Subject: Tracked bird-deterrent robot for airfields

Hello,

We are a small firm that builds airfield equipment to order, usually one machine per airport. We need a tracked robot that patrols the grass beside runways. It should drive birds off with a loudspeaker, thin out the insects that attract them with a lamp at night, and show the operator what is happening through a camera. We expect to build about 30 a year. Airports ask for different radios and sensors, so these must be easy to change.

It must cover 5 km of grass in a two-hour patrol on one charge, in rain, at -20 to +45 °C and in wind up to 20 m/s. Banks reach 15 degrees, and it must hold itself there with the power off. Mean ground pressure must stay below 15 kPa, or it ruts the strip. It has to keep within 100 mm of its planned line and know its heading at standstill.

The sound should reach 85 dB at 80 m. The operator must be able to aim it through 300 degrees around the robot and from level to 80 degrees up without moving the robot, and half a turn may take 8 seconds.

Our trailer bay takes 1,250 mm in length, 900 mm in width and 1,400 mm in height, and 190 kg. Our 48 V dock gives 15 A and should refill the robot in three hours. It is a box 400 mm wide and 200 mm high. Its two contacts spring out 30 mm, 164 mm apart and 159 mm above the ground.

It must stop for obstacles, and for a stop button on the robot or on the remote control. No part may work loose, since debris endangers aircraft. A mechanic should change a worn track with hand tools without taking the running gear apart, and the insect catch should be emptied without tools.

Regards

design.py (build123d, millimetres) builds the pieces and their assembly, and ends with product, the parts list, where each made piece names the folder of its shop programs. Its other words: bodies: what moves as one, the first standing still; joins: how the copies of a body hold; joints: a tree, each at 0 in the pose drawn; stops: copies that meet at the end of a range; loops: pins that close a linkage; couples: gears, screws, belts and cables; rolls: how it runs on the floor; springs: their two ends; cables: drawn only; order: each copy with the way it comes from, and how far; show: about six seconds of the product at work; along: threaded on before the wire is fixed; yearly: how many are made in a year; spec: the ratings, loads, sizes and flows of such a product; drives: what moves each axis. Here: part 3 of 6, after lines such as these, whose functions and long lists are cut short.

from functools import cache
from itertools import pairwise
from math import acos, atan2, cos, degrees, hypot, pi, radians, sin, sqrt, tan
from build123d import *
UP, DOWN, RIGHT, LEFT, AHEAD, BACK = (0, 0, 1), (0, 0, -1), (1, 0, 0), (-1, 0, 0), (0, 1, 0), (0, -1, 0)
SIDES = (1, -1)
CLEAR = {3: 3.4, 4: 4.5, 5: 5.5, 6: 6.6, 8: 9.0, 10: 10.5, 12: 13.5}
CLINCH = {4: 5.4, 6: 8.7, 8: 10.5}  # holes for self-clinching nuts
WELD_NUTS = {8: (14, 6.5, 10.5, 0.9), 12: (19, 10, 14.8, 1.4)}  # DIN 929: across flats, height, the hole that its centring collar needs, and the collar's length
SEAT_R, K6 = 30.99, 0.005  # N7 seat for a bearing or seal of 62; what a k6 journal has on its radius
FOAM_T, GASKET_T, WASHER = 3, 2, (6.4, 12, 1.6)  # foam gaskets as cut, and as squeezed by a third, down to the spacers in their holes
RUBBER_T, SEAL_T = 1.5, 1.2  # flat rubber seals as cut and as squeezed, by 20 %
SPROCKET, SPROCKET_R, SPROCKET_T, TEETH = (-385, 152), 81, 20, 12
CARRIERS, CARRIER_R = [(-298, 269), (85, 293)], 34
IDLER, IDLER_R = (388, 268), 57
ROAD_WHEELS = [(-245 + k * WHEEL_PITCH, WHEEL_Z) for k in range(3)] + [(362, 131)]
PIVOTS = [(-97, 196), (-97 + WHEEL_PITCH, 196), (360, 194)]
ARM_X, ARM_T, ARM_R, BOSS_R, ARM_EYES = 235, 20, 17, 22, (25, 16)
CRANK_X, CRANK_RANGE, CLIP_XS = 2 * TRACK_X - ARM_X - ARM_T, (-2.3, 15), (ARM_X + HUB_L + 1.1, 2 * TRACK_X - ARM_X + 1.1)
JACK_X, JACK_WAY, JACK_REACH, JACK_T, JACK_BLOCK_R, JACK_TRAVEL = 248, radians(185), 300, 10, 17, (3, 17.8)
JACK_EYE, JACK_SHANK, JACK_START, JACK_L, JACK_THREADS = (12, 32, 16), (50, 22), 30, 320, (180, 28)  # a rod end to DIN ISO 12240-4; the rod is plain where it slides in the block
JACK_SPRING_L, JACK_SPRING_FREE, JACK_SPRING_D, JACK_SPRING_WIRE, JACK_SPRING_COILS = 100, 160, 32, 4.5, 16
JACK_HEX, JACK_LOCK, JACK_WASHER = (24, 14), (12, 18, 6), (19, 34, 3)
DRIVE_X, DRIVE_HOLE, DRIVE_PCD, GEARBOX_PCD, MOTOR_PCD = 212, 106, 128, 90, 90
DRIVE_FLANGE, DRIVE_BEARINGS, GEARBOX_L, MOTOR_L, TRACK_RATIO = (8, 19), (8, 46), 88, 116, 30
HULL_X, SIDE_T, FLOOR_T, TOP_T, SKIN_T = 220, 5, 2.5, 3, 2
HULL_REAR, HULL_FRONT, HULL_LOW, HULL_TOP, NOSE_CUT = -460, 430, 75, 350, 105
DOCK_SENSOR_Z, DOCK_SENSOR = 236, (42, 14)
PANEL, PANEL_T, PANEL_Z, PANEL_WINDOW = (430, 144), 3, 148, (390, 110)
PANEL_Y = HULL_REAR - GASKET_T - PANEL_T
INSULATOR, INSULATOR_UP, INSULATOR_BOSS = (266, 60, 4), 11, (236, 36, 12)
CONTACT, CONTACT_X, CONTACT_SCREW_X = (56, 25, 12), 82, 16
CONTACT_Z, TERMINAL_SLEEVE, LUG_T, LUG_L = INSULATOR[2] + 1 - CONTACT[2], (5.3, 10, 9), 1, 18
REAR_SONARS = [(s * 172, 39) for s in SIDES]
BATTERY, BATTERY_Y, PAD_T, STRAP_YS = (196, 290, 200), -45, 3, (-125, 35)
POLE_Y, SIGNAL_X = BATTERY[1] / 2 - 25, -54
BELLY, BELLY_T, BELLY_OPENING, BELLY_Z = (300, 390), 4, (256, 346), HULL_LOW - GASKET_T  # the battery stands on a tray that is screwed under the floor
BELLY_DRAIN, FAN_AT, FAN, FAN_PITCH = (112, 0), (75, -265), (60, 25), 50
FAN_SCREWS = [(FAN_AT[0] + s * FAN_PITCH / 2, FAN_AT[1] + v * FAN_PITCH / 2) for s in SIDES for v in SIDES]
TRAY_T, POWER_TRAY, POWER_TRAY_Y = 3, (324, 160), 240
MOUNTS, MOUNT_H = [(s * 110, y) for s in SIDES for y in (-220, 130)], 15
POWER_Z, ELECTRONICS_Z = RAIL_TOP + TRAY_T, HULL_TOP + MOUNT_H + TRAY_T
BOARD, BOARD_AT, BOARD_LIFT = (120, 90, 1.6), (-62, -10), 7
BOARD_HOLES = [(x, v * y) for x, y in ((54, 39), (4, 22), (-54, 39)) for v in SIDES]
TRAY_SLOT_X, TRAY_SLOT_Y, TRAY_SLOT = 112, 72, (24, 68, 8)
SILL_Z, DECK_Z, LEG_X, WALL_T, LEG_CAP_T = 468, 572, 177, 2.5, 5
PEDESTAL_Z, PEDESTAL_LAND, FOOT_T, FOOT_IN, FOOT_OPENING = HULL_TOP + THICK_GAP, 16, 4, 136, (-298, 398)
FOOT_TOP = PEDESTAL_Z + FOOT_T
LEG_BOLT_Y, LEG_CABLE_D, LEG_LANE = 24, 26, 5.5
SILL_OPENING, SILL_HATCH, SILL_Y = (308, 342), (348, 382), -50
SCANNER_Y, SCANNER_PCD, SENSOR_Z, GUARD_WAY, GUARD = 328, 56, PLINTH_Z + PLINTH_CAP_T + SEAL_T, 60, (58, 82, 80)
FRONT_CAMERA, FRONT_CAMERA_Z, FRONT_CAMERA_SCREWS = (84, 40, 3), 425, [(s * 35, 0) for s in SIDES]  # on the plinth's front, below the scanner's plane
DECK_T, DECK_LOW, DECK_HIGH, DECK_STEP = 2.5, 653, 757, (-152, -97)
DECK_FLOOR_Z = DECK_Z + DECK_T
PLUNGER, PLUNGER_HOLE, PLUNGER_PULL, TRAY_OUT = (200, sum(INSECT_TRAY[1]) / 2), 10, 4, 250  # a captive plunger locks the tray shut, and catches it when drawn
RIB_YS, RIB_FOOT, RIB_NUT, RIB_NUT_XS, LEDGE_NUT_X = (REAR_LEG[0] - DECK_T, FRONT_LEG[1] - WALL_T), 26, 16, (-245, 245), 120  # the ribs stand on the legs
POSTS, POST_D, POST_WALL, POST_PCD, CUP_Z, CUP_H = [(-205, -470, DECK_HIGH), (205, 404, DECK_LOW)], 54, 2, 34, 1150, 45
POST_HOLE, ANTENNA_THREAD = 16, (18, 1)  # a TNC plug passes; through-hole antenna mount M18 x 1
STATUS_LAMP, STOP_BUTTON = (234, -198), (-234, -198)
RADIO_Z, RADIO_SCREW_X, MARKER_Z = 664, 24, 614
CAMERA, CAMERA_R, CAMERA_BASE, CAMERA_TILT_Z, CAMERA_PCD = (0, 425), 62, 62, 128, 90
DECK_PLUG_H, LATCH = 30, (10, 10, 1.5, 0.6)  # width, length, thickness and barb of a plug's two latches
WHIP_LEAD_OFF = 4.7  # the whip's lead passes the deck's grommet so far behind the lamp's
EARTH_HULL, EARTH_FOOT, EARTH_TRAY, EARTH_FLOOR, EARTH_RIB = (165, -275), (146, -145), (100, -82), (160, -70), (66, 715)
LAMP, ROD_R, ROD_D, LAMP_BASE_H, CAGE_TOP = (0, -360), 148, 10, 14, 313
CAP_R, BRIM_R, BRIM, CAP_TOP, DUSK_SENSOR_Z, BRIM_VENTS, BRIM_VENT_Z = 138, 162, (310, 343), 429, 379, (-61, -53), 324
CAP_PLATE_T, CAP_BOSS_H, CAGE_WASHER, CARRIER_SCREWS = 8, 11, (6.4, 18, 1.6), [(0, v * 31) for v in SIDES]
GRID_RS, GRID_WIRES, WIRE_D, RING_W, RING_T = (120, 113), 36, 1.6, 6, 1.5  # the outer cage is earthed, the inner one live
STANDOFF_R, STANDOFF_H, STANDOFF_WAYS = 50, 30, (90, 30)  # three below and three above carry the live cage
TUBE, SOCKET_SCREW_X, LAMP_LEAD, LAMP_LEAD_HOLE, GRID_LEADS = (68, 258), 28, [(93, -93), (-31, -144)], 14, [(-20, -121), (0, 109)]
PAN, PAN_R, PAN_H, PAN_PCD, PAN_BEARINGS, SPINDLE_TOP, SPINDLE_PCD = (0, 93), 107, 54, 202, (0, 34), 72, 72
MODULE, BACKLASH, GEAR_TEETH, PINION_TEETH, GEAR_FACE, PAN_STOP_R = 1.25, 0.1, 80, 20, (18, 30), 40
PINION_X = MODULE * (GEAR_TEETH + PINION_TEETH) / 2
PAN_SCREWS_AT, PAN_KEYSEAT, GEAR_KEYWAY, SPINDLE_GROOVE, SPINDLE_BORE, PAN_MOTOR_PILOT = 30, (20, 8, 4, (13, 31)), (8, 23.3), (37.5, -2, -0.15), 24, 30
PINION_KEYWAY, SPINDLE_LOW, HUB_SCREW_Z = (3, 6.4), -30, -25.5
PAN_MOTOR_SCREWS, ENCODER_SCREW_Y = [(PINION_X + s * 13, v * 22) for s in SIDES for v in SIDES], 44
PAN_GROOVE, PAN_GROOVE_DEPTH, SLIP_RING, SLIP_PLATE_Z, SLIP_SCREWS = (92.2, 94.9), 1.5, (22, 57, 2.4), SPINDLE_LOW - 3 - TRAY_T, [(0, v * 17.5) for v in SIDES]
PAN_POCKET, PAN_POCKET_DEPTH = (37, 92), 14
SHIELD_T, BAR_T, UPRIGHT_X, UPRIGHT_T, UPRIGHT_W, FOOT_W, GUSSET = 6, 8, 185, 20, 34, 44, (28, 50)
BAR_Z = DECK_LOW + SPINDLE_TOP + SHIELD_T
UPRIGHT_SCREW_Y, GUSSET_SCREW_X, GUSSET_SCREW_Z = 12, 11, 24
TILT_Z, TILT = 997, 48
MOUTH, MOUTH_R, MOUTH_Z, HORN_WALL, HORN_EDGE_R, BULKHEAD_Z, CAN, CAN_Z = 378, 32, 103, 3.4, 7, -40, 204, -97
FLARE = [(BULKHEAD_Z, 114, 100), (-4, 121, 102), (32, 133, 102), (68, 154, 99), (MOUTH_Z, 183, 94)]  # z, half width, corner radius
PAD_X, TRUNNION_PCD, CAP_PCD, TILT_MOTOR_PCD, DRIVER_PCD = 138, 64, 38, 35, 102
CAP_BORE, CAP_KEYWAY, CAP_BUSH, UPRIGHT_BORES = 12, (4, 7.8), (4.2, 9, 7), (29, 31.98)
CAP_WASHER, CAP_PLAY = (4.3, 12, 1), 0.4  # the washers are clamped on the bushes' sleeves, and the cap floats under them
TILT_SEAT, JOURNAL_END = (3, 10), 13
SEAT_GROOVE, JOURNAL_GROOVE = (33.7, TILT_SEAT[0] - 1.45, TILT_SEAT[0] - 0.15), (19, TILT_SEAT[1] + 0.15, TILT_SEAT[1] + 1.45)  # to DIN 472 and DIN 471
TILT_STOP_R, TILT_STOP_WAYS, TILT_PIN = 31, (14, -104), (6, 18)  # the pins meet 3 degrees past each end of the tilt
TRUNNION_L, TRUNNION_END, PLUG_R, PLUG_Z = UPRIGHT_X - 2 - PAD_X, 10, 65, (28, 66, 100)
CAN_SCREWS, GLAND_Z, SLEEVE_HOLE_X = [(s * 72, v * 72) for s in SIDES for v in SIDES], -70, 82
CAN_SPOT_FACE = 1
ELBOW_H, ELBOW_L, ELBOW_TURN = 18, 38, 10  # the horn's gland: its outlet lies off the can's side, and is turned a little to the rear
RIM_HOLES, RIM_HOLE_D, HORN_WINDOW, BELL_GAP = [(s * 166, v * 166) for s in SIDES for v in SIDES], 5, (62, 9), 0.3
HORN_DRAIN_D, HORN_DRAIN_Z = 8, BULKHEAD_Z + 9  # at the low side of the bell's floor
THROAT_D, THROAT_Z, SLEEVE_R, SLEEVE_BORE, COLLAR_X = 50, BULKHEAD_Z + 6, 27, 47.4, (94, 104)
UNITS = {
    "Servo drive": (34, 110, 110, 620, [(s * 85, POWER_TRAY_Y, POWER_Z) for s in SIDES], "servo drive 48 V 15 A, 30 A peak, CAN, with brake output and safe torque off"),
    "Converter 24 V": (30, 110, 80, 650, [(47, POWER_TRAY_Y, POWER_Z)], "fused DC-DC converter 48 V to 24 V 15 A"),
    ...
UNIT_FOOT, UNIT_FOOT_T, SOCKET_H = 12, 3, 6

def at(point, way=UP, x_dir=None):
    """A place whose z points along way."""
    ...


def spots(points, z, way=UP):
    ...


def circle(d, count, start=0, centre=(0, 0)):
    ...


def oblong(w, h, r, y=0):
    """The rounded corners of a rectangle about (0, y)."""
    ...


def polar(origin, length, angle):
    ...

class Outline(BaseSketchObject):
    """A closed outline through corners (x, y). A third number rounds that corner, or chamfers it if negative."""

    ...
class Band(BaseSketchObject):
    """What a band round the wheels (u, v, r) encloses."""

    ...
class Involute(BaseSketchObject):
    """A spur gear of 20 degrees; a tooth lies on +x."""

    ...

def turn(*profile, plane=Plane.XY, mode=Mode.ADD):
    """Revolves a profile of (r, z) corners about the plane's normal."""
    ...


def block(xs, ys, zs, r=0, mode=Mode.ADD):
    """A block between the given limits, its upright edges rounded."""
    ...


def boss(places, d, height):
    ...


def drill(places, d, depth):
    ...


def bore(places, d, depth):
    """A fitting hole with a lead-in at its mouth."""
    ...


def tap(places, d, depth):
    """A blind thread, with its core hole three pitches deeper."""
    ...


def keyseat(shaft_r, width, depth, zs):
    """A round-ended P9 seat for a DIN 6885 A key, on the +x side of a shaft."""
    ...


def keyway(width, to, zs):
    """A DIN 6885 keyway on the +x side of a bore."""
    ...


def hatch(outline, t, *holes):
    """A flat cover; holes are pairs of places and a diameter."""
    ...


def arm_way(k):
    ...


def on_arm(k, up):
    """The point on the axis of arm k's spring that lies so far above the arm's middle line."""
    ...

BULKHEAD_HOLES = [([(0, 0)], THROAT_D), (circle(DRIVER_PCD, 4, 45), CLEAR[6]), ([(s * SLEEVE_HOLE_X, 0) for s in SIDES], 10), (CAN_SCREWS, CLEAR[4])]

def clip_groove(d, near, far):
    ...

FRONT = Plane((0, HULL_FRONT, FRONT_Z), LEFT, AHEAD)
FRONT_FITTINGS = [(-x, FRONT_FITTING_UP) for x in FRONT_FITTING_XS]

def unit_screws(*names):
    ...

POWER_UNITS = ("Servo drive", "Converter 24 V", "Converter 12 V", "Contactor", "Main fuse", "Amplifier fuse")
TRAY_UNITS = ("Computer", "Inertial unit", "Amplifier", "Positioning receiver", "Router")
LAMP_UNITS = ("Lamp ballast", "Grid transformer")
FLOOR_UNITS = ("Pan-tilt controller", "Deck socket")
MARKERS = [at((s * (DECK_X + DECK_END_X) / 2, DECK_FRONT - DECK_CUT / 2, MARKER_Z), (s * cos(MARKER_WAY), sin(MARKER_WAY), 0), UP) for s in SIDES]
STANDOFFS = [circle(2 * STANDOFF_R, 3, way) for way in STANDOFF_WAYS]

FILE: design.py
@cache
def make_cap_plate():
    t = CAP_PLATE_T
    feet = [(x - LAMP[0], y - LAMP[1]) for x, y, z in unit_screws(*LAMP_UNITS)]
    with BuildPart() as plate:
        turn((0, 0), (BRIM_R - 3.5, 0), (BRIM_R - 3.5, t), (GRID_RS[1] - 10, t), (GRID_RS[1] - 10, 3), (0, 3))
        boss(spots(feet + CARRIER_SCREWS, 0), 12, CAP_BOSS_H)
        for name in LAMP_UNITS:
            boss(spots([(UNITS[name][4][0][0] - LAMP[0], UNITS[name][4][0][1] - LAMP[1])], 0), 24, CAP_BOSS_H)
        with BuildSketch():  # holder and tube come out upward
            Circle(23)
            RectangleRounded(2 * SOCKET_SCREW_X + 14, 16, 5)
        extrude(amount=t, mode=Mode.SUBTRACT)
        drill(spots(circle(2 * ROD_R, 4), t), CLEAR[6], t)
        drill(spots(feet, CAP_BOSS_H), 2.8, CAP_BOSS_H)
        drill(spots(CARRIER_SCREWS, CAP_BOSS_H), 5, CAP_BOSS_H)
        drill(spots(STANDOFFS[1], t), CLEAR[4], t)
        drill(spots([LAMP_LEAD[0], *GRID_LEADS], t), 9, t)
    return plate.part


@cache
def make_tube_carrier():
    """It holds the lamp holder, and its post carries cap and eye. With two screws out it lifts the tube clear of the grid"""
    h, post = CAP_BOSS_H, CAP_TOP - 3 - CAGE_TOP
    with BuildPart() as carrier:
        turn((0, 0), (22.5, 0, -0.8), (22.5, h + 4), (12, h + 4), (9, h + 14), (9, post), (0, post))
        block((-SOCKET_SCREW_X - 6.5, SOCKET_SCREW_X + 6.5), (-7.5, 7.5), (0, h + 4), 5)
        block((-8, 8), (-CARRIER_SCREWS[0][1] - 7, CARRIER_SCREWS[0][1] + 7), (h, h + 4), 6)
        drill(spots([(s * SOCKET_SCREW_X, 0) for s in SIDES], 0, DOWN), 2.8, h + 1)
        drill(spots(CARRIER_SCREWS, h + 4), CLEAR[4], 4)
        drill(spots([(0, 17)], h + 4), 6, h + 4)
        drill(spots([(0, 0)], post), 7, 14)
    return carrier.part


@cache
def make_lamp_cap():
    (low, step), t = BRIM, 3
    with BuildPart() as cap:
        turn((CLEAR[6] / 2, CAP_TOP), (CLEAR[6] / 2, CAP_TOP - t), (CAP_R - t, CAP_TOP - t, 2), (CAP_R - t, step - t), (BRIM_R - t, step - t), (BRIM_R - t, low),
             (BRIM_R, low), (BRIM_R, step, 3), (CAP_R, step, 2), (CAP_R, CAP_TOP, 5))
        drill([at((0, -CAP_R, DUSK_SENSOR_Z), BACK)], 8.3, 2 * t)
        drill([at((*polar((0, 0), BRIM_R, radians(way)), BRIM_VENT_Z), (*polar((0, 0), 1, radians(way)), 0), UP) for way in BRIM_VENTS], 5, 2 * t)
    return cap.part


@cache
def make_tube_holder():
    cup = TUBE[0] - LAMP_BASE_H
    with BuildPart() as holder:
        turn((0, 0), (13, 0), (13, cup - 22), (17.5, cup - 10), (19, cup + 14), (17.5, cup + 14), (14.5, cup + 7), (14.5, cup - 0.5), (0, cup - 0.5))
        block((-9, 9), (-20, 20), (cup - 6, cup + 14), mode=Mode.SUBTRACT)
        drill([at((0, 0, 0), DOWN)], 3.4, 14)
    return holder.part


# ---------------------------------------------------------------- Horn pan

@cache
def make_pan_base():  # seat for a 6908 bearing
    with BuildPart() as base:
        turn((SEAT_R, 0, -0.5), (PAN_R, 0, -0.5), (PAN_R, 6), (94.97, 6), (94.97, 14, -0.5), (27, 14), (27, 12), (SEAT_R, 12))
        turn(*((r, 0) for r in PAN_GROOVE), *((r, PAN_GROOVE_DEPTH) for r in PAN_GROOVE[::-1]), mode=Mode.SUBTRACT)
        drill(spots(circle(PAN_PCD, 6, PAN_SCREWS_AT), 6), CLEAR[6], 6)
        bore(spots([(PINION_X, 0)], 0, DOWN), PAN_MOTOR_PILOT, 14)
        drill(spots(PAN_MOTOR_SCREWS, 14), 4, 14)
        drill(spots([(0, s * ENCODER_SCREW_Y) for s in SIDES], 14), 4, 14)
        drill(spots([(-PAN_STOP_R, 0)], 14), 6, 14)
    return base.part


@cache
def make_pan_housing():  # seat for a 6908 bearing and a 45 x 62 x 7 seal
    seat = PAN_BEARINGS[1]
    with BuildPart() as housing:
        turn((95, 6, -0.5), (PAN_R, 6), (PAN_R, PAN_H, -2), (SEAT_R, PAN_H, -0.8), (SEAT_R, seat), (27, seat), (27, seat - 2), (95, seat - 2))
        turn(*((r, seat - 2) for r in PAN_POCKET), *((r, seat - 2 + PAN_POCKET_DEPTH) for r in PAN_POCKET[::-1]), mode=Mode.SUBTRACT)
        tap(spots(circle(PAN_PCD, 6, PAN_SCREWS_AT), 6, DOWN), 6, 15)
    return housing.part


@cache
def make_pan_spindle():  # hollow, for the horn's leads
    (groove, near, far), collar, flange_z = SPINDLE_GROOVE, PAN_BEARINGS[1] + 12, PAN_H + 2
    with BuildPart() as spindle:
        turn((SPINDLE_BORE / 2, SPINDLE_LOW, -1), (20 + K6, SPINDLE_LOW, -1), (20 + K6, near), (groove / 2, near), (groove / 2, far), (20 + K6, far), (20 + K6, collar), (22.5, collar, -0.8), (22.5, flange_z),
             (48, flange_z, -1), (48, SPINDLE_TOP, -0.5), (SPINDLE_BORE / 2, SPINDLE_TOP, -1))
        keyseat(*PAN_KEYSEAT)
        drill(spots(circle(SPINDLE_PCD, 4, 45), SPINDLE_TOP), 6, SPINDLE_TOP - flange_z)
    return spindle.part


@cache
def make_pan_gear():
    low, high = PAN_BEARINGS[0] + 12, PAN_BEARINGS[1]
    with BuildPart() as gear:
        with BuildSketch(Plane.XY.offset(GEAR_FACE[0])):
            Involute(GEAR_TEETH)
        extrude(amount=GEAR_FACE[1] - GEAR_FACE[0])
        turn((0, low), (23.5, low), (26, low + 1), (26, high - 1), (23.5, high), (0, high))  # the hub bears on the inner rings only
        bore([at((0, 0, high)), at((0, 0, low), DOWN)], 40.05, high)
        keyway(*GEAR_KEYWAY, (low, high))
        drill(spots([(PAN_STOP_R, 0)], GEAR_FACE[1]), 6, GEAR_FACE[1] - GEAR_FACE[0])
    return gear.part


@cache
def make_pan_pinion():
    with BuildPart() as pinion:
        with BuildSketch(Plane.XY.offset(GEAR_FACE[0] - 1)):
            Involute(PINION_TEETH)
        extrude(amount=GEAR_FACE[1] - GEAR_FACE[0] + 2)
        boss(spots([(0, 0)], 7), 21, GEAR_FACE[0] - 8)
        bore([at((0, 0, 7), DOWN)], 10, GEAR_FACE[1])
        keyway(*PINION_KEYWAY, (7, GEAR_FACE[1] + 1))
        drill([at((-10.5, 0, 12), LEFT)], 4, 8)
    return pinion.part


@cache
def make_pan_motor():
    with BuildPart() as motor:
        block((-19, 19), (-30, 30), (-42, 0), 5)
        boss([at((0, -30, -23), BACK)], 34, 62)
        boss(spots([(0, 0)], 0), 29.9, 4)
        drill(spots([(0, 0)], 4), 10.2, 38)
        turn((0, -30.1), (14, -30.1), (14, -15.9), (0, -15.9), mode=Mode.SUBTRACT)
        drill(spots([(x - PINION_X, y) for x, y in PAN_MOTOR_SCREWS], 0), CLEAR[4], 42)
    return motor.part


@cache
def make_pan_motor_shaft():
    with BuildPart() as shaft:
        turn((0, -33.9), (4.99, -33.9), (4.99, -30), (13.5, -30), (13.5, -16), (4.99, -16), (4.99, GEAR_FACE[1], -0.5), (0, GEAR_FACE[1]))
        block((0, 6.2), (-1.49, 1.49), (9, GEAR_FACE[1] - 1))  # its 3 x 3 x 20 key
    return shaft.part


@cache
def make_pan_encoder():
    with BuildPart() as encoder:
        turn((25.1, -21), (36, -21, -1), (36, -4), (25.1, -4), (25.1, -9.9), (31.1, -9.9), (31.1, -13.1), (25.1, -13.1))
        for s in SIDES:
            block((-6, 6), sorted((s * 34, s * (ENCODER_SCREW_Y + 6))), (-8, 0), 2)
        drill(spots([(0, s * ENCODER_SCREW_Y) for s in SIDES], 0), CLEAR[4], 8)
    return encoder.part


@cache
def make_pan_encoder_hub():  # it slides onto the spindle, and a set screw in its collar holds it
    with BuildPart() as hub:
        turn((20.02, SPINDLE_LOW + 1), (26, SPINDLE_LOW + 1), (26, -22), (25, -22), (25, -13), (31, -13), (31, -10), (25, -10), (25, -4), (20.02, -4, -0.5))
        drill([at((-26, 0, HUB_SCREW_Z), LEFT)], 4, 8)
    return hub.part


@cache
def make_slip_ring_plate():
    return hatch(oblong(36, 2 * ENCODER_SCREW_Y + 14, 6), TRAY_T, ([(0, 0)], SLIP_RING[0] + 0.4), (SLIP_SCREWS, 3), ([(0, s * ENCODER_SCREW_Y) for s in SIDES], CLEAR[4]))


@cache
def make_slip_ring():  # a capsule that stands in the hollow spindle
    d, length, t = SLIP_RING
    with BuildPart() as case:
        turn((0, -t), (22, -t), (22, 0), (d / 2, 0), (d / 2, length, -1), (4.1, length), (4.1, length - 9.9), (7.1, length - 9.9), (7.1, 9.9), (0, 9.9))
        drill(spots(SLIP_SCREWS, 0), CLEAR[3], t)
    return case.part


@cache
def make_slip_ring_rotor():
    length = SLIP_RING[1]
    with BuildPart() as rotor:
        turn((0, 10), (7, 10), (7, length - 10), (4, length - 10), (4, length + 10, -0.5), (0, length + 10))
    return rotor.part


@cache
def make_rain_shield():
    with BuildPart() as shield:
        Cylinder(95, SHIELD_T, align=(Align.CENTER, Align.CENTER, Align.MIN))
        drill(spots([(0, 0)], SHIELD_T), 24, SHIELD_T)
        drill(spots(circle(SPINDLE_PCD, 4, 45), SHIELD_T), CLEAR[6], SHIELD_T)
    return shield.part


YOKE_SCREWS = [(s * x, y) for s in SIDES for x, y in ((UPRIGHT_X + UPRIGHT_T / 2, UPRIGHT_SCREW_Y), (UPRIGHT_X + UPRIGHT_T / 2, -UPRIGHT_SCREW_Y), (UPRIGHT_X - GUSSET_SCREW_X, 0))]


@cache
def make_yoke_bar():
    end = UPRIGHT_X + UPRIGHT_T
    with BuildPart() as bar:
        with BuildSketch():
            Outline(*((s * x, v * y, r) for s, v, way in ((1, -1, 1), (1, 1, -1), (-1, 1, 1), (-1, -1, -1)) for x, y, r in [(40, 40, 30), (end - 60, FOOT_W / 2, 30), (end, FOOT_W / 2, 2)][::way]))
        extrude(amount=BAR_T)
        drill(spots([(0, 0)], BAR_T), 24, BAR_T)
        drill(spots(circle(SPINDLE_PCD, 4, 45) + YOKE_SCREWS, BAR_T), CLEAR[6], BAR_T)
    return bar.part


@cache
def make_yoke_upright(grooved=True):  # seat for a 6804 bearing; the origin is on the tilt axis, at the inner face
    foot, (groove, near, far) = BAR_Z + BAR_T - TILT_Z, SEAT_GROOVE
    with BuildPart() as upright:
        with BuildSketch():
            Outline((-FOOT_W / 2, foot), (FOOT_W / 2, foot), (FOOT_W / 2, foot + GUSSET[1] - 10), (UPRIGHT_W / 2, foot + GUSSET[1] + 6), (UPRIGHT_W / 2, 0),
                    (-UPRIGHT_W / 2, 0), (-UPRIGHT_W / 2, foot + GUSSET[1] + 6), (-FOOT_W / 2, foot + GUSSET[1] - 10))
            Circle(25)
        extrude(amount=UPRIGHT_T)
        for d, depth in zip(UPRIGHT_BORES, (UPRIGHT_T, TILT_SEAT[1])):
            bore([at((0, 0, 0), DOWN)], d, depth)
        if grooved:
            turn((0, near), (groove / 2, near), (groove / 2, far), (0, far), mode=Mode.SUBTRACT)
        tap(spots(circle(CAP_PCD, 4, 45), UPRIGHT_T), 4, 10)
        tap([at((s * UPRIGHT_SCREW_Y, foot, UPRIGHT_T / 2), BACK) for s in SIDES], 6, 15)
        drill(spots([(0, foot + GUSSET_SCREW_Z)], UPRIGHT_T), CLEAR[5], UPRIGHT_T)
        drill(spots([(0, -TILT_STOP_R)], UPRIGHT_T), TILT_PIN[0], UPRIGHT_T)
    return upright.part


@cache
def make_yoke_gusset():
    with BuildPart() as gusset:
        with BuildSketch(Plane.XZ):
            Outline((0, 0), (0, GUSSET[1]), (-3, GUSSET[1]), (-GUSSET[0], 5), (-GUSSET[0], 0))
        extrude(amount=UPRIGHT_W / 2, both=True)
        tap([at((-GUSSET_SCREW_X, 0, 0), DOWN)], 6, 14)
        tap([at((0, 0, GUSSET_SCREW_Z), RIGHT)], 5, 11)
    return gusset.part


# ---------------------------------------------------------------- Horn and tilt

def flare(inset):
    """The bell's sections, so far inside its outer face, measured square to that face."""
    reach = [(z, half, (half - r) * sqrt(2) + r) for z, half, r in FLARE]  # to the side and to the corner
    sections = []
    for k, row in enumerate(reach):
        below, above = reach[max(k - 1, 0)], reach[min(k + 1, len(reach) - 1)]
        half, corner = (row[n] - inset * hypot(1, (above[n] - below[n]) / (above[0] - below[0])) for n in (1, 2))
        with BuildSketch(Plane.XY.offset(row[0])) as section:
            RectangleRounded(2 * half, 2 * half, (half * sqrt(2) - corner) / (sqrt(2) - 1))
        sections.append(section.sketch)
    return sections


@cache
def bell_body(inset):
    with BuildPart() as body:
        loft(flare(inset))
        if inset > 0:
            split(bisect_by=Plane.XY.offset(BULKHEAD_Z + inset))
        fillet(body.faces().sort_by(Axis.Z)[0].edges(), HORN_EDGE_R - inset)
    return body.part


@cache
def make_horn():
    """The bell of a re-entrant horn: sound leaves the throat, turns back under the plug and comes out along the flare."""
    with BuildPart() as horn:
        add(bell_body(0))
        with BuildSketch(Plane.XY.offset(MOUTH_Z)):
            RectangleRounded(MOUTH, MOUTH, MOUTH_R)
        extrude(amount=-HORN_WALL)
        add(bell_body(HORN_WALL), mode=Mode.SUBTRACT)
        with BuildSketch(Plane.YZ):
            RectangleRounded(HORN_WINDOW[0], HORN_WINDOW[0], HORN_WINDOW[1])
        extrude(amount=MOUTH / 2, both=True, mode=Mode.SUBTRACT)
        for points, d in BULKHEAD_HOLES:
            drill(spots(points, BULKHEAD_Z, DOWN), d, HORN_WALL)
        drill(spots(RIM_HOLES, MOUTH_Z), RIM_HOLE_D, HORN_WALL)
        drill([at((0, FLARE[1][1], HORN_DRAIN_Z), AHEAD)], HORN_DRAIN_D, 16)
    return horn.part


@cache
def make_horn_throat():
    """It lies on the bell's floor, and carries driver, can and both brackets"""
    floor, neck = BULKHEAD_Z + HORN_WALL, HORN_WINDOW[0] - 1
    with BuildPart() as throat:
        block((-104, 104), (-104, 104), (floor, THROAT_Z), 92)
        with BuildSketch(Plane.YZ):  # a sleeve for the tilt motor and the encoder, on a web that takes their leads
            Circle(SLEEVE_R)
        extrude(amount=COLLAR_X[1] + 3, both=True)
        block((-SLEEVE_HOLE_X - 9, SLEEVE_HOLE_X + 9), (-8, 8), (floor, 4 - SLEEVE_R))
        for s in SIDES:
            collar = Plane((s * COLLAR_X[0], 0, 0), AHEAD, (s, 0, 0))
            with BuildSketch(collar):
                RectangleRounded(neck, neck, HORN_WINDOW[1])
            extrude(amount=COLLAR_X[1] - COLLAR_X[0])
            inserts = [collar.location * Location(p) for p in circle(TRUNNION_PCD, 4, 45)]
            drill(inserts, CLEAR[5], COLLAR_X[1] - COLLAR_X[0])
            drill(inserts, 6, 8)
            drill([at((s * PAD_X, 0, 0), (s, 0, 0))], SLEEVE_BORE, PAD_X - 34)
        boss(spots([(0, 0)], floor), 58, 56 - floor)
        boss(spots(CAN_SCREWS, floor), 12, 14)
        for points, d in BULKHEAD_HOLES[:3]:
            drill(spots(points, floor, DOWN), d, 56 - floor if d == THROAT_D else 20)
        drill(spots(CAN_SCREWS, floor, DOWN), 3.4, 12)
        block((-28, 28), (-2, 2), (40, 56))
        boss(spots([(0, 0)], 40), 14, PLUG_Z[2] - 46)
        drill(spots([(0, 0)], PLUG_Z[2] - 6), 3.4, 14)
    return throat.part


@cache
def make_horn_bracket():
    """The trunnion's pad, with a strut that steadies the bell's rim."""
    pad, neck, outer = Plane((PAD_X, 0, 0), AHEAD, RIGHT), HORN_WINDOW[0] - 1, UPRIGHT_X - 2
    with BuildPart() as bracket:
        turn((0, 0), (38, 0, -0.5), (38, -30), (0, -30), plane=pad)
        with BuildSketch(Plane.XZ):
            Outline((PAD_X - 30, 30), (PAD_X, 30), (PAD_X, 39), (outer, 39, 12), (outer, MOUTH_Z - HORN_WALL - BELL_GAP), (outer - 9, MOUTH_Z - HORN_WALL - BELL_GAP), (outer - 9, 48, 5), (PAD_X - 30, 48))
        extrude(amount=6, both=True)
        add(bell_body(-BELL_GAP), mode=Mode.SUBTRACT)
        with BuildSketch(pad):
            RectangleRounded(neck, neck, HORN_WINDOW[1])
        extrude(amount=COLLAR_X[1] - PAD_X)
        bore([pad.location], SLEEVE_BORE, PAD_X)
        bore([at((COLLAR_X[1], 0, 0), LEFT)], 2 * SLEEVE_R + 0.4, 3.5)
        drill([pad.location * Location(p) for p in circle(TRUNNION_PCD, 4, 45)], CLEAR[5], PAD_X - COLLAR_X[1])
    return bracket.part

@cache
def make_horn_plug():
    (skirt, widest, tip), t = PLUG_Z, 3
    with BuildPart() as plug:
        with BuildSketch(Plane.XZ):
            with Locations((0, widest)):
                Ellipse(PLUG_R, tip - widest)
                Ellipse(PLUG_R - t, tip - widest - t, mode=Mode.SUBTRACT)
            Outline((0, skirt), (PLUG_R, skirt), (PLUG_R + 1, widest), (PLUG_R + 1, tip + 1), (0, tip + 1), mode=Mode.INTERSECT)
            Outline((0, 0), (PLUG_R + 1, 0), (PLUG_R + 1, widest), (0, widest), mode=Mode.SUBTRACT)
            Outline((PLUG_R - 7 - t, skirt), (PLUG_R - 7, skirt), (PLUG_R, widest), (PLUG_R - t, widest))
            Outline((0, tip - 6), (8, tip - 6), (8, tip - 2), (0, tip - 2))
        revolve(axis=Axis.Z)
        drill(spots([(0, 0)], tip), CLEAR[4], 6)
        drill(spots([(0, 0)], tip), 9, 2)
    return plug.part


@cache
def make_driver_can():
    depth = BULKHEAD_Z - CAN_Z
    with BuildPart() as can:
        block((-CAN / 2, CAN / 2), (-CAN / 2, CAN / 2), (0, depth), 70)
        fillet(can.faces().sort_by(Axis.Z)[0].edges(), 6)
        block((3 - CAN / 2, CAN / 2 - 3), (3 - CAN / 2, CAN / 2 - 3), (3, depth), 67, Mode.SUBTRACT)
        boss(spots(CAN_SCREWS, 2), 16, depth - 2)
        drill(spots(CAN_SCREWS, depth), CLEAR[4], depth)
        drill(spots(CAN_SCREWS, 0, DOWN), 10, CAN_SPOT_FACE)
        drill([at((-CAN / 2, 0, GLAND_Z - CAN_Z), LEFT)], 16.4, 3)
        drill([at((0, -CAN / 2, GLAND_Z - CAN_Z), BACK)], 12.3, 3)
        drill([at((0, CAN / 2, 7), AHEAD)], 3, 4)  # drain
    return can.part


def tilt_pins(r):
    """Places on a trunnion for its two stop pins, pointing outward."""
    return [at((*polar((0, 0), r, radians(way)), TRUNNION_L - TRUNNION_END / 2), (*polar((0, 0), 1, radians(way)), 0), UP) for way in TILT_STOP_WAYS]


@cache
def make_trunnion():  # the origin is on the horn's pad; journal for a 6804 bearing, and a pilot for the motor's or encoder's case
    end, upright, (groove, near, far) = TRUNNION_L, UPRIGHT_X - PAD_X, JOURNAL_GROOVE
    shoulder, tip = upright + TILT_SEAT[0], upright + JOURNAL_END
    with BuildPart() as trunnion:
        turn((21.3, -5, -0.5), (23.5, -5, -0.5), (23.5, 0), (38, 0), (38, 6, -0.5), (26, 6), (26, end, -1), (11.8, end), (11.8, shoulder), (10 + K6, shoulder), (10 + K6, tip, -0.5),
             (8, tip), (8, end - TRUNNION_END), (21.01, end - TRUNNION_END), (21.01, end - TRUNNION_END - 6), (21.3, end - TRUNNION_END - 7))
        clip_groove(groove, upright + near, upright + far)
        drill(spots(circle(TRUNNION_PCD, 4, 45), 6), CLEAR[5], 6)
        drill(spots(circle(TILT_MOTOR_PCD, 4, 45), end), CLEAR[4], TRUNNION_END)
        drill(spots(circle(TILT_MOTOR_PCD, 4, 45), end), 8, 4.5)
        drill(tilt_pins(26), TILT_PIN[0], 20)
    return trunnion.part


@cache
def make_trunnion_cap():  # a pin-and-bush coupling: it holds the keyed shaft against turning, and floats on four rubber bushes, clear of the upright's bore
    hub, t = JOURNAL_END + 0.5 - UPRIGHT_T, CAP_BUSH[2] - CAP_PLAY
    with BuildPart() as cap:
        turn((CAP_BORE / 2, hub, -0.5), (12.5, hub, -0.5), (12.5, 0), (25, 0), (25, t, -1), (CAP_BORE / 2, t))
        keyway(*CAP_KEYWAY, (hub, t))
        drill(spots(circle(CAP_PCD, 4, 45), t), CAP_BUSH[1], t)
    return cap.part


@cache
def make_tilt_unit(length):
    """The case of the tilt gearmotor or of the tilt encoder"""
    with BuildPart() as case:
        turn((6.1, 0), (21, 0, -0.5), (21, -length + 12), (19, -length + 12), (19, -length, -1), (0, -length), (0, -24.1), (12.1, -24.1), (12.1, -11.9), (6.1, -11.9))
        drill(spots(circle(TILT_MOTOR_PCD, 4, 45), 0), 4, 9)
    return case.part


@cache
def make_tilt_shaft():
    tip = TRUNNION_END + 2 + UPRIGHT_T + 6.8
    with BuildPart() as shaft:
        turn((0, -24), (12, -24), (12, -12), (5.99, -12), (5.99, tip, -0.5), (0, tip))
        block((0, 7.5), (-1.99, 1.99), (tip - 17, tip - 1))  # its 4 x 4 x 16 key
    return shaft.part


# ---------------------------------------------------------------- Bought parts

@cache
def make_ring(inside, outside, height, inner_edge=0, outer_edge=0):
    with BuildPart() as ring:
        turn((inside / 2, 0, -inner_edge), (outside / 2, 0, -outer_edge), (outside / 2, height, -outer_edge), (inside / 2, height, -inner_edge))
    return ring.part


def make_inner_ring(inside, outside, width):
    return make_ring(inside, round(inside + 0.32 * (outside - inside), 1), width, inner_edge=0.4)


def make_outer_ring(inside, outside, width):
    return make_ring(round(inside + 0.32 * (outside - inside), 1) + 0.5, outside, width, outer_edge=0.4)


HEADS = {"ISO4762": {4: (7, 4), 5: (8.5, 5), 6: (10, 6), 8: (13, 8)}, "ISO7380": {3: (5.7, 1.65), 4: (7.6, 2.2), 5: (9.5, 2.75), 6: (10.5, 3.3), 8: (14, 4.4), 10: (17.5, 5.5)},
         "ISO4017": {12: (18, 7.5)}, "TAPPING": {3.5: (6.6, 2.9), 4.2: (8, 3.5)}}


@cache
def make_screw(standard, d, length):
    across, high = HEADS[standard][d]
    with BuildPart() as screw:
        turn((0, -length), (d / 2, -length, -0.1 * d), (d / 2, 0), (0, 0))
        if standard == "ISO4017":
            with BuildSketch():
                RegularPolygon(across / 2, 6, major_radius=False)
            extrude(amount=high)
        elif standard == "ISO7380":
            turn((0, 0), (across / 2, 0), (across / 2, 0.15 * high), (0.36 * across, high, 0.3 * across), (0, high))
        else:
            turn((0, 0), (across / 2, 0), (across / 2, high, 0.1 * d), (0, high))
        if standard in ("ISO4762", "ISO7380", "TAPPING"):
            with BuildSketch(Plane.XY.offset(high)):
                RegularPolygon(0.3 * d if standard != "ISO4762" else 0.4 * d, 6, major_radius=False)
            extrude(amount=-0.55 * high, mode=Mode.SUBTRACT)
    return screw.part


@cache
def make_nut(d, across, high):
    with BuildPart() as nut:
        with BuildSketch():
            RegularPolygon(across / 2, 6, major_radius=False)
            Circle(d / 2, mode=Mode.SUBTRACT)
        extrude(amount=high)
    return nut.part


@cache
def make_weld_nut(d):  # its collar centres it in the plate's hole
    across, high, hole, collar = WELD_NUTS[d]
    with BuildPart() as nut:
        add(make_nut(d, across, high))
        turn((d / 2 + 0.5, -collar), (hole / 2 - 0.05, -collar), (hole / 2 - 0.05, 0), (d / 2 + 0.5, 0))
    return nut.part


@cache
def make_shouldered(inside, outside, height, shank, length, edge=0):
    """A clinch nut or a flanged bush: its body stands on z = 0, and its shank hangs below."""
    with BuildPart() as part:
        turn((inside / 2, -length), (shank / 2, -length, -edge), (shank / 2, 0), (outside / 2, 0), (outside / 2, height), (inside / 2, height, -edge))
    return part.part


@cache
def make_blind_nut(d, outside, height):
    """A self-clinching nut with a closed end, so that no water passes along its thread"""
    with BuildPart() as nut:
        turn((d / 2, -0.9), (CLINCH[d] / 2, -0.9), (CLINCH[d] / 2, 0), (outside / 2, 0), (outside / 2, 2), (0.65 * d, 2), (0.65 * d, height, -0.5), (0, height), (0, height - 2), (d / 2, height - 2))
    return nut.part


@cache
def make_cable_seal(*cables):
    """A split grommet that shuts a leg, and grips each of its cables"""
    with BuildPart() as seal:
        turn((0, -DECK_T - LEG_CAP_T), (LEG_CABLE_D / 2, -DECK_T - LEG_CAP_T, -0.5), (LEG_CABLE_D / 2, 0), (16, 0), (14, 8, 1), (0, 8))
        for d, (x, y) in zip(cables, ((-1, -1), (1, -1), (-1, 1), (1, 1))):
            drill(spots([(x * LEG_LANE, y * LEG_LANE)], 8), d - 0.3, 16)
    return seal.part


@cache
def make_tray_grommet():  # it lines a slot of the electronics tray
    w, l, r = TRAY_SLOT
    with BuildPart() as grommet:
        for grow, zs, mode in ((2, (0, 2), Mode.ADD), (0, (-2 * TRAY_T, 0), Mode.ADD), (-1.5, (-2 * TRAY_T, 2), Mode.SUBTRACT)):
            block((-w / 2 - grow, w / 2 + grow), (-l / 2 - grow, l / 2 + grow), zs, r + grow, mode)
    return grommet.part


@cache
def make_deck_grommet():  # it grips the leads of lamp and whip
    length = DECK_T + LAMP_BASE_H
    with BuildPart() as grommet:
        add(make_shouldered(4.8, 19, 2, LAMP_LEAD_HOLE, length, 0.3))
        drill(spots([(0, WHIP_LEAD_OFF)], 2), 2.8, length + 2)
    return grommet.part


@cache
def make_drain_valve():  # its skirt covers two holes from outside
    with BuildPart() as valve:
        turn((0, -2), (6, -2), (11, -0.6), (11, 0), (2, 0), (2, BELLY_T), (2.8, BELLY_T), (1.5, BELLY_T + 3), (0, BELLY_T + 3))
    return valve.part


@cache
def make_fan():
    size, high = FAN
    with BuildPart() as fan:
        block((-size / 2, size / 2), (-size / 2, size / 2), (0, high), 4)
        drill(spots([(0, 0)], high), size - 3, high)
        boss(spots([(0, 0)], 0), 28, high - 2)
        with PolarLocations(21, 4):
            with Locations((0, 0, 1.5)):
                Box(16, 3, 3)
        with PolarLocations(20, 7):  # blades
            with Locations((0, 0, high / 2 + 1)):
                Box(14, 1.2, 16, rotation=(40, 0, 0))
        drill(spots([(x - FAN_AT[0], y - FAN_AT[1]) for x, y in FAN_SCREWS], high), CLEAR[4], high)
    return fan.part


@cache
def make_cable_lug():
    with BuildPart() as lug:
        with BuildSketch():
            Band([(0, 0, 5), (0, 2 - LUG_L, 3)])
        extrude(amount=LUG_T)
        boss([at((0, -9, 3), BACK)], 5.6, LUG_L - 9)
        drill(spots([(0, 0)], LUG_T), TERMINAL_SLEEVE[0], LUG_T)
    return lug.part


@cache
def make_plunger():  # the case of a self-clinching spring plunger, with a knurled shank
    with BuildPart() as case:
        turn((3.05, DECK_T), (PLUNGER_HOLE / 2 + 0.05, DECK_T, -0.3), (PLUNGER_HOLE / 2 + 0.05, 0), (7, 0), (7, -11, -0.5), (3.05, -11), (3.05, -4 - PLUNGER_PULL), (4.6, -4 - PLUNGER_PULL), (4.6, -2), (3.05, -2))
    return case.part


@cache
def make_plunger_pin():
    tip = DECK_T + PLUNGER_PULL - 0.5
    with BuildPart() as pin:
        turn((0, tip), (3, tip, -0.8), (3, -2), (4.5, -2), (4.5, -4), (3, -4), (3, -11.2), (5, -11.2), (9, -15), (9, -18, 1), (0, -18))
    return pin.part


@cache
def make_standoff():  # its ribs give 42 of creepage
    ribs = [corner for z in (5, 13.5, 22) for corner in ((6, z), (9, z + 0.5, 0.8), (9, z + 2.5, 0.8), (6, z + 3))]
    with BuildPart() as insulator:
        turn((0, 0), (6, 0), *ribs, (6, STANDOFF_H), (0, STANDOFF_H))
        drill([at((0, 0, 0), DOWN), at((0, 0, STANDOFF_H))], 4, 8)
    return insulator.part


@cache
def make_pin(d, length):
    with BuildPart() as pin:
        turn((0, 0), (d / 2, 0, -0.1 * d), (d / 2, length, -0.1 * d), (0, length))
    return pin.part


@cache
def make_key(width, high, length):
    with BuildPart() as key:
        with BuildSketch(Plane.YZ):
            SlotOverall(length, width, rotation=90)
        extrude(amount=high)
    return key.part


@cache
def make_circlip(groove, outside, t, gap=4):
    with BuildPart() as clip:
        add(make_ring(groove, outside, t))
        block((0, outside), (-gap / 2, gap / 2), (0, t), mode=Mode.SUBTRACT)
    return clip.part


@cache
def make_o_ring(inside, cord):
    with BuildPart() as ring:
        Torus((inside + cord) / 2, cord / 2)
    return ring.part


@cache
def make_unit(name):
    w, l, h = UNITS[name][:3]
    with BuildPart() as unit:
        block((-w / 2, w / 2), (-l / 2 - UNIT_FOOT, l / 2 + UNIT_FOOT), (0, UNIT_FOOT_T), 3)
        block((-w / 2, w / 2), (-l / 2, l / 2), (0, h), 2)
        block((4 - w / 2, w / 2 - 4), (4 - l / 2, l / 2 - 4), (h, h + SOCKET_H), 2)  # its row of keyed sockets
        if name == "Deck socket":  # a notch for each latch of its plug
            with GridLocations(w, 0, 2, 1):
                with Locations((0, 0, h - LATCH[1] + 1)):
                    Box(2, LATCH[0] + 1, 2.2, mode=Mode.SUBTRACT)
        elif name != "Amplifier fuse":  # cooling ribs
            with GridLocations(w, 8, 2, int(l / 8) - 1):
                with Locations((0, 0, h / 2 + 2)):
                    Box(4, 3, h - 12, mode=Mode.SUBTRACT)
        drill(spots([(0, v * (l + UNIT_FOOT) / 2) for v in SIDES], UNIT_FOOT_T), CLEAR[4], UNIT_FOOT_T)
    return unit.part


@cache
def make_deck_plug():
    (w, l), (wide, length, t, barb) = UNITS["Deck socket"][:2], LATCH
    with BuildPart() as hood:
        block((-w / 2, w / 2), (-l / 2, l / 2), (0, DECK_PLUG_H), 2)
        block((3.9 - w / 2, w / 2 - 3.9), (3.9 - l / 2, l / 2 - 3.9), (0, SOCKET_H + 0.2), 2, Mode.SUBTRACT)
        with BuildSketch(Plane.XZ) as latch:
            Outline((w / 2, -length), (w / 2 + t, -length), (w / 2 + t, 18), (w / 2 - 1, 18), (w / 2 - 1, 15), (w / 2 + 0.1, 15), (w / 2 + 0.1, 2 - length), (w / 2 - barb, 2 - length))
            mirror(about=Plane.YZ)
        extrude(latch.sketch, wide / 2, both=True)
    return hood.part


@cache
def make_battery():
    w, l, h = BATTERY
    with BuildPart() as battery:
        block((-w / 2, w / 2), (-l / 2, l / 2), (0, h), 8)
        boss(spots([(0, v * POLE_Y) for v in SIDES] + [(SIGNAL_X, POLE_Y)], h), 26, 8)  # power, charge and signal sockets
    return battery.part


@cache
def make_rubber_mount():
    with BuildPart() as mount:
        turn((0, -10), (3, -10), (3, 0), (10, 0), (10, MOUNT_H), (3, MOUNT_H), (3, MOUNT_H - 8), (0, MOUNT_H - 8))
    return mount.part


@cache
def make_fitting(thread, length, *profile):
    """A panel fitting: a threaded stem below z = 0, and a round body above it."""
    with BuildPart() as fitting:
        turn((0, -length), (thread / 2, -length, -0.8), (thread / 2, 0), *profile, (0, profile[-1][1]))
    return fitting.part


def make_sonar():
    return make_fitting(16, 22, (12, 0), (12, 10, -1.5), (8, 10), (8, 9))


def make_breather():
    return make_fitting(16, 12, (12, 0), (12, 8, 3))


def make_can_vent():
    return make_fitting(12, 6, (8, 0), (8, 6, 2))


def make_dusk_sensor():
    return make_fitting(8, 10, (6, 0), (6, 2, -1))


def make_power_switch():
    return make_fitting(16, 22, (11, 0), (11, 2, -1), (7, 2), (7, 3))


def make_radio_antenna():
    return make_fitting(16, 14, (15, 0), (15, 8, -1), (12, 8), (12, 275, 2))


def make_satellite_antenna():
    return make_fitting(ANTENNA_THREAD[0], 18, (34, 0), (34, 5), (36, 5), (36, 19, 5), (18, 26, 20))


def make_stop_button():
    return make_fitting(22, 40, (15, 0), (15, 8), (10, 8), (10, 22), (20, 22), (20, 34, 5), (8, 37, 10))


def make_status_lamp():
    return make_fitting(22, 20, (26, 0), (26, 15, -1))


@cache
def make_status_lens():
    with BuildPart() as lens:
        turn((0, 0), (24, 0), (22, 28, 16), (0, 28))
    return lens.part


@cache
def make_marker_lamp():
    with BuildPart() as lamp:
        block((-25, 25), (-40, 40), (0, 4), 4)
        turn((0, -18), (11, -18), (11, 0), (0, 0))
    return lamp.part


@cache
def make_dock_sensor():
    w, h = DOCK_SENSOR
    with BuildPart() as sensor:
        block((-w / 2 - 2, w / 2 + 2), (-h / 2 - 2, h / 2 + 2), (0, 2), 3)
        block((-w / 2, w / 2), (-h / 2, h / 2), (-16, 0), 2)
    return sensor.part


@cache
def make_remote_receiver():
    with BuildPart() as receiver:
        block((-42, 42), (-26, 0), (-74, 74), 8)
        drill([at((s * RADIO_SCREW_X, 0, 40), AHEAD) for s in SIDES], 5, 10)
        boss(spots([(0, -13)], 74), 16, 28)
    return receiver.part


@cache
def make_whip_antenna():
    with BuildPart() as whip:
        turn((0, 0), (6, 0), (6, 20), (4.5, 24), (4, 90, 3), (0, 90))
    return whip.part


@cache
def make_scanner():
    with BuildPart() as scanner:
        turn((0, 0), (38, 0), (38, 14), (37, 14), (37, 72), (38, 72), (38, 86, 4), (0, 86))
        drill(spots(circle(SCANNER_PCD, 4, 45), 0, DOWN), 4, 9)
    return scanner.part


@cache
def make_front_camera():
    w, h, t = FRONT_CAMERA
    with BuildPart() as camera:
        block((-w / 2, w / 2), (-h / 2, h / 2), (0, t), 4)
        block((-28, 28), (-h / 2, h / 2), (0, 22), 5)
        boss(spots([(s * 14, 0) for s in SIDES], 22), 18, 4)
        drill(spots(FRONT_CAMERA_SCREWS, t), CLEAR[4], t)
    return camera.part


@cache
def make_camera_base():
    with BuildPart() as base:
        turn((0, 0), (CAMERA_R, 0), (CAMERA_R, CAMERA_BASE, -1), (20.1, CAMERA_BASE), (20.1, 44.1), (30.1, 44.1), (30.1, 33.9), (0, 33.9))
        drill(spots(circle(CAMERA_PCD, 4, 45), 0, DOWN), 5, 10)
    return base.part


@cache
def make_camera_head():
    r, z = CAMERA_R, CAMERA_TILT_Z
    with BuildPart() as head:
        turn((0, 34), (30, 34), (30, 44), (20, 44), (20, CAMERA_BASE + 0.5), (r, CAMERA_BASE + 0.5, -1), (r, z + r, r - 0.5), (0, z + r))
        with Locations((0, 0, z)):
            Sphere(r - 4, mode=Mode.SUBTRACT)
        with BuildSketch(Plane.YZ):  # the slot that the lens looks through
            Outline((0, z), (0, z - 20), (r, z - 56), (r + 5, z + r + 5), (-12, z + r + 5), (-20, z))
        extrude(amount=26, both=True, mode=Mode.SUBTRACT)
        drill([at((r - 2, 0, z), RIGHT)], 12.2, 2 * r - 4)
    return head.part


@cache
def make_camera_ball():
    r = CAMERA_R - 4.5
    with BuildPart() as ball:
        Sphere(r)
        Cylinder(6, 2 * CAMERA_R - 4.2, rotation=(0, 90, 0))
        drill([at((0, r, 0), AHEAD)], 42, 10)
    return ball.part


@cache
def make_compression_driver():  # 2 inch exit, four M6 on a 102 circle
    with BuildPart() as driver:
        turn((25, 0), (62, 0, -1), (62, -44, -3), (40, -44), (40, -50, -2), (0, -50), (0, -20), (20, -20))
        drill(spots(circle(DRIVER_PCD, 4, 45), 0), 6, 13)
    return driver.part


@cache
def make_gland():
    with BuildPart() as gland:
        add(make_nut(10, 19, 3.5))
        turn((5, -8), (8, -8), (8, 0), (7.6, 0), (7.6, 5.5), (10.6, 5.5), (10.6, 25, 4), (5, 25))
    return gland.part


@cache
def make_elbow_gland():  # M16 x 1.5, for a lead of 5 to 10
    outlet = Plane((0, 0, ELBOW_H), AHEAD, RIGHT)
    with BuildPart() as gland:
        add(make_nut(10, 19, 3.5))
        turn((0, -8), (8, -8), (8, 0), (9, 0), (9, ELBOW_H + 9, 4), (0, ELBOW_H + 9))
        turn((0, 0), (7.6, 0), (7.6, 18.5), (10.6, 18.5), (10.6, ELBOW_L, 4), (0, ELBOW_L), plane=outlet)
        drill([at((0, 0, -8), DOWN)], 11, ELBOW_H + 14)
        drill([at((ELBOW_L, 0, ELBOW_H), RIGHT)], 10, ELBOW_L)
    return gland.part


@cache
def make_lamp_socket():
    deep = CAGE_TOP - TUBE[1]
    with BuildPart() as socket:
        turn((0, 0), (22, 0), (22, -deep + 20), (18, -deep), (10, -deep), (10, 20 - deep), (0, 20 - deep))
        block((-SOCKET_SCREW_X - 6, SOCKET_SCREW_X + 6), (-7, 7), (-3, 0), 5)
        drill(spots([(s * SOCKET_SCREW_X, 0) for s in SIDES], 0), 4, 3)
        for z in (-14, -24):  # two rows of vents
            drill([at((x, y, z), (x, y, 0), UP) for x, y in circle(44, 12, 15)], 4, 2)
    return socket.part


@cache
def make_lamp_tube():
    length = TUBE[1] - TUBE[0]
    with BuildPart() as tube:
        turn((0, 0), (14, 0, 6), (14, length), (10, length), (10, length + 18, -1), (0, length + 18))
    return tube.part


@cache
def make_eye_bolt():
    with BuildPart() as eye:
        turn((0, -13), (3, -13), (3, 0), (7, 0), (5, 13), (0, 13))
        with Locations(at((0, 0, 27), BACK)):
            Torus(15.5, 2)
    return eye.part


@cache
def make_rod_end():
    (d, outside, width), (reach, threaded) = JACK_EYE, JACK_SHANK
    with BuildPart() as end:
        turn((0, 14), (5.5, 14), (8.75, 22), (8.75, reach - 7), (11, reach - 6), (11, reach, -0.5), (0, reach))
        Cylinder(outside / 2, width - 4, rotation=(0, 90, 0))
        Cylinder(d / 2 + 2, width, rotation=(0, 90, 0))
        drill([at((width / 2, 0, 0), RIGHT)], d, width)
        drill([at((0, 0, reach))], 12, threaded)
    return end.part


# ---------------------------------------------------------------- Where the copies lie; the right side comes first

def outboard(x, points, turned=None):
    """Places at (y, z) on both sides, each with its z pointing outward."""
    return [at((s * x, *p), (s, 0, 0)) * Rotation(0, 0, s * (turned or 0)) for s in SIDES for p in points]


def inboard(x, points):
    return [at((s * x, *p), (-s, 0, 0)) for s in SIDES for p in points]


def flat(x, t, points=((0, 0),), angles=(0,)):
    """Places on both sides for a plate, t thick, that is drawn in (y, z) and has its inner face at x."""
    return [at((x if s > 0 else -x - t, *p), RIGHT) * Rotation(0, 0, degrees(a)) for s in SIDES for p, a in zip(points, angles)]


def within(frames, *places):
    return [frame * place for frame in frames for place in places]


def sided(*sets):
    """Joins sets of places, and keeps those of the right side first."""
    return [place for s in (0, 1) for places in sets for place in places[s * len(places) // 2:(s + 1) * len(places) // 2]]


def along_spring(x, ks, up):
    """Places on the axes of the arms' springs; z runs along the spring, and x points outward."""
    return [at((s * x, *on_arm(k, up)), (0, *polar((0, 0), 1, arm_way(k) - pi / 2)), (s, 0, 0)) for s in SIDES for k in ks]


def lifted(*zs):
    return [Location((0, 0, z)) for z in zs]


DRIVES = outboard(DRIVE_X, [SPROCKET])
MOTORS = within(DRIVES, *lifted(-GEARBOX_L))
ALL_WHEELS = [*ROAD_WHEELS, IDLER, *CARRIERS]
ARM_ANGLES = [arm_way(k) - pi for k in range(3)]
HUBS, IDLER_AXLES = sided(outboard(ARM_X, PIVOTS), inboard(CRANK_X + ARM_T, PIVOTS[2:])), inboard(CRANK_X, [IDLER])
JACK_AXIS = Vector(0, cos(JACK_WAY), sin(JACK_WAY))
JACKS, JACK_SEAT = [at((s * JACK_X, *IDLER), JACK_AXIS) for s in SIDES], JACK_REACH - JACK_SPRING_L
JACK_NUT_AT = JACK_SEAT - JACK_WASHER[2]
PANEL_FRAME = at((0, PANEL_Y, PANEL_Z), BACK)
INSULATOR_FRAME = PANEL_FRAME * Location((0, INSULATOR_UP))
LAMP_FRAME, PAN_FRAME, CAMERA_FRAME = Location((*LAMP, DECK_HIGH)), Location((*PAN, DECK_LOW)), Location((*CAMERA, DECK_LOW + SEAL_T))
PINION_FRAME = PAN_FRAME * Location((PINION_X, 0), 180 / PINION_TEETH)
HORN = Location((*PAN, TILT_Z)) * Rotation(TILT - 90, 0, 0)
ELBOW = HORN * at((-CAN / 2, 0, GLAND_Z), LEFT) * Rotation(0, 0, ELBOW_TURN)
TRUNNIONS = [HORN * at((s * PAD_X, 0, 0), (s, 0, 0)) * Rotation(0, 0, 45 - 45 * s) for s in SIDES]
UPRIGHTS = [at((s * UPRIGHT_X, PAN[1], TILT_Z), (s, 0, 0), (0, s, 0)) for s in SIDES]
TILT_UNITS = within(TRUNNIONS, *lifted(TRUNNION_L - TRUNNION_END))
TILT_SHAFTS = within(UPRIGHTS, *lifted(-2 - TRUNNION_END))
ORIGIN, HIGH_UNDER, LOW_UNDER = [Location()], DECK_HIGH - DECK_T, DECK_LOW - DECK_T
BOARD_Z = ELECTRONICS_Z + BOARD_LIFT
BOARD_POSTS = [(BOARD_AT[0] + x, BOARD_AT[1] + y) for x, y in BOARD_HOLES]
M16_FITTINGS = within([PANEL_FRAME], *spots(REAR_SONARS, SEAL_T)) + within([FRONT.location], *spots(FRONT_FITTINGS, GASKET_T + WALL_T + SEAL_T))
SILL_FRAME, STRUTS = Location((0, SILL_Y, SILL_Z)), [Location((x, y, DECK_FLOOR_Z), 90 - 90 * s) for (x, y, z), s in zip(POSTS, SIDES)]
UNIT_FEET = unit_screws(*POWER_UNITS, *TRAY_UNITS, *FLOOR_UNITS)
M22_FITTINGS = [*spots([STATUS_LAMP, STOP_BUTTON], DECK_HIGH), *MARKERS]
BELLY_FRAME, SLIP_FRAME = Location((0, BATTERY_Y, BELLY_Z)), PAN_FRAME * Location((0, 0, SLIP_PLATE_Z))
TERMINALS = within([INSULATOR_FRAME], *spots([(s * CONTACT_X, 0) for s in SIDES], CONTACT_Z, DOWN))
CONTACT_SCREWS = within([INSULATOR_FRAME], *spots([(s * CONTACT_X + v * CONTACT_SCREW_X, 0) for s in SIDES for v in SIDES], -INSULATOR_BOSS[2], DOWN))
GRID_ZS = (LAMP_BASE_H, CAGE_TOP - RING_T), (LAMP_BASE_H + STANDOFF_H, CAGE_TOP - STANDOFF_H - RING_T)
behind = lambda t: at((0, 0, -t), DOWN)
# Each earth stud: its place, the thickness of its sheet, and the way of each lug on it
EARTHS = [(at((*EARTH_HULL, HULL_TOP)), TOP_T, (90,)), (at((*EARTH_FOOT, FOOT_TOP)), FOOT_T, (-60, 0, 60)), (at((*EARTH_TRAY, ELECTRONICS_Z)), TRAY_T, (0,)),
          (at((*EARTH_FLOOR, DECK_FLOOR_Z)), DECK_T, (-60, 180)), (at((EARTH_RIB[0], RIB_YS[0], EARTH_RIB[1]), AHEAD), DECK_T, (90,))]
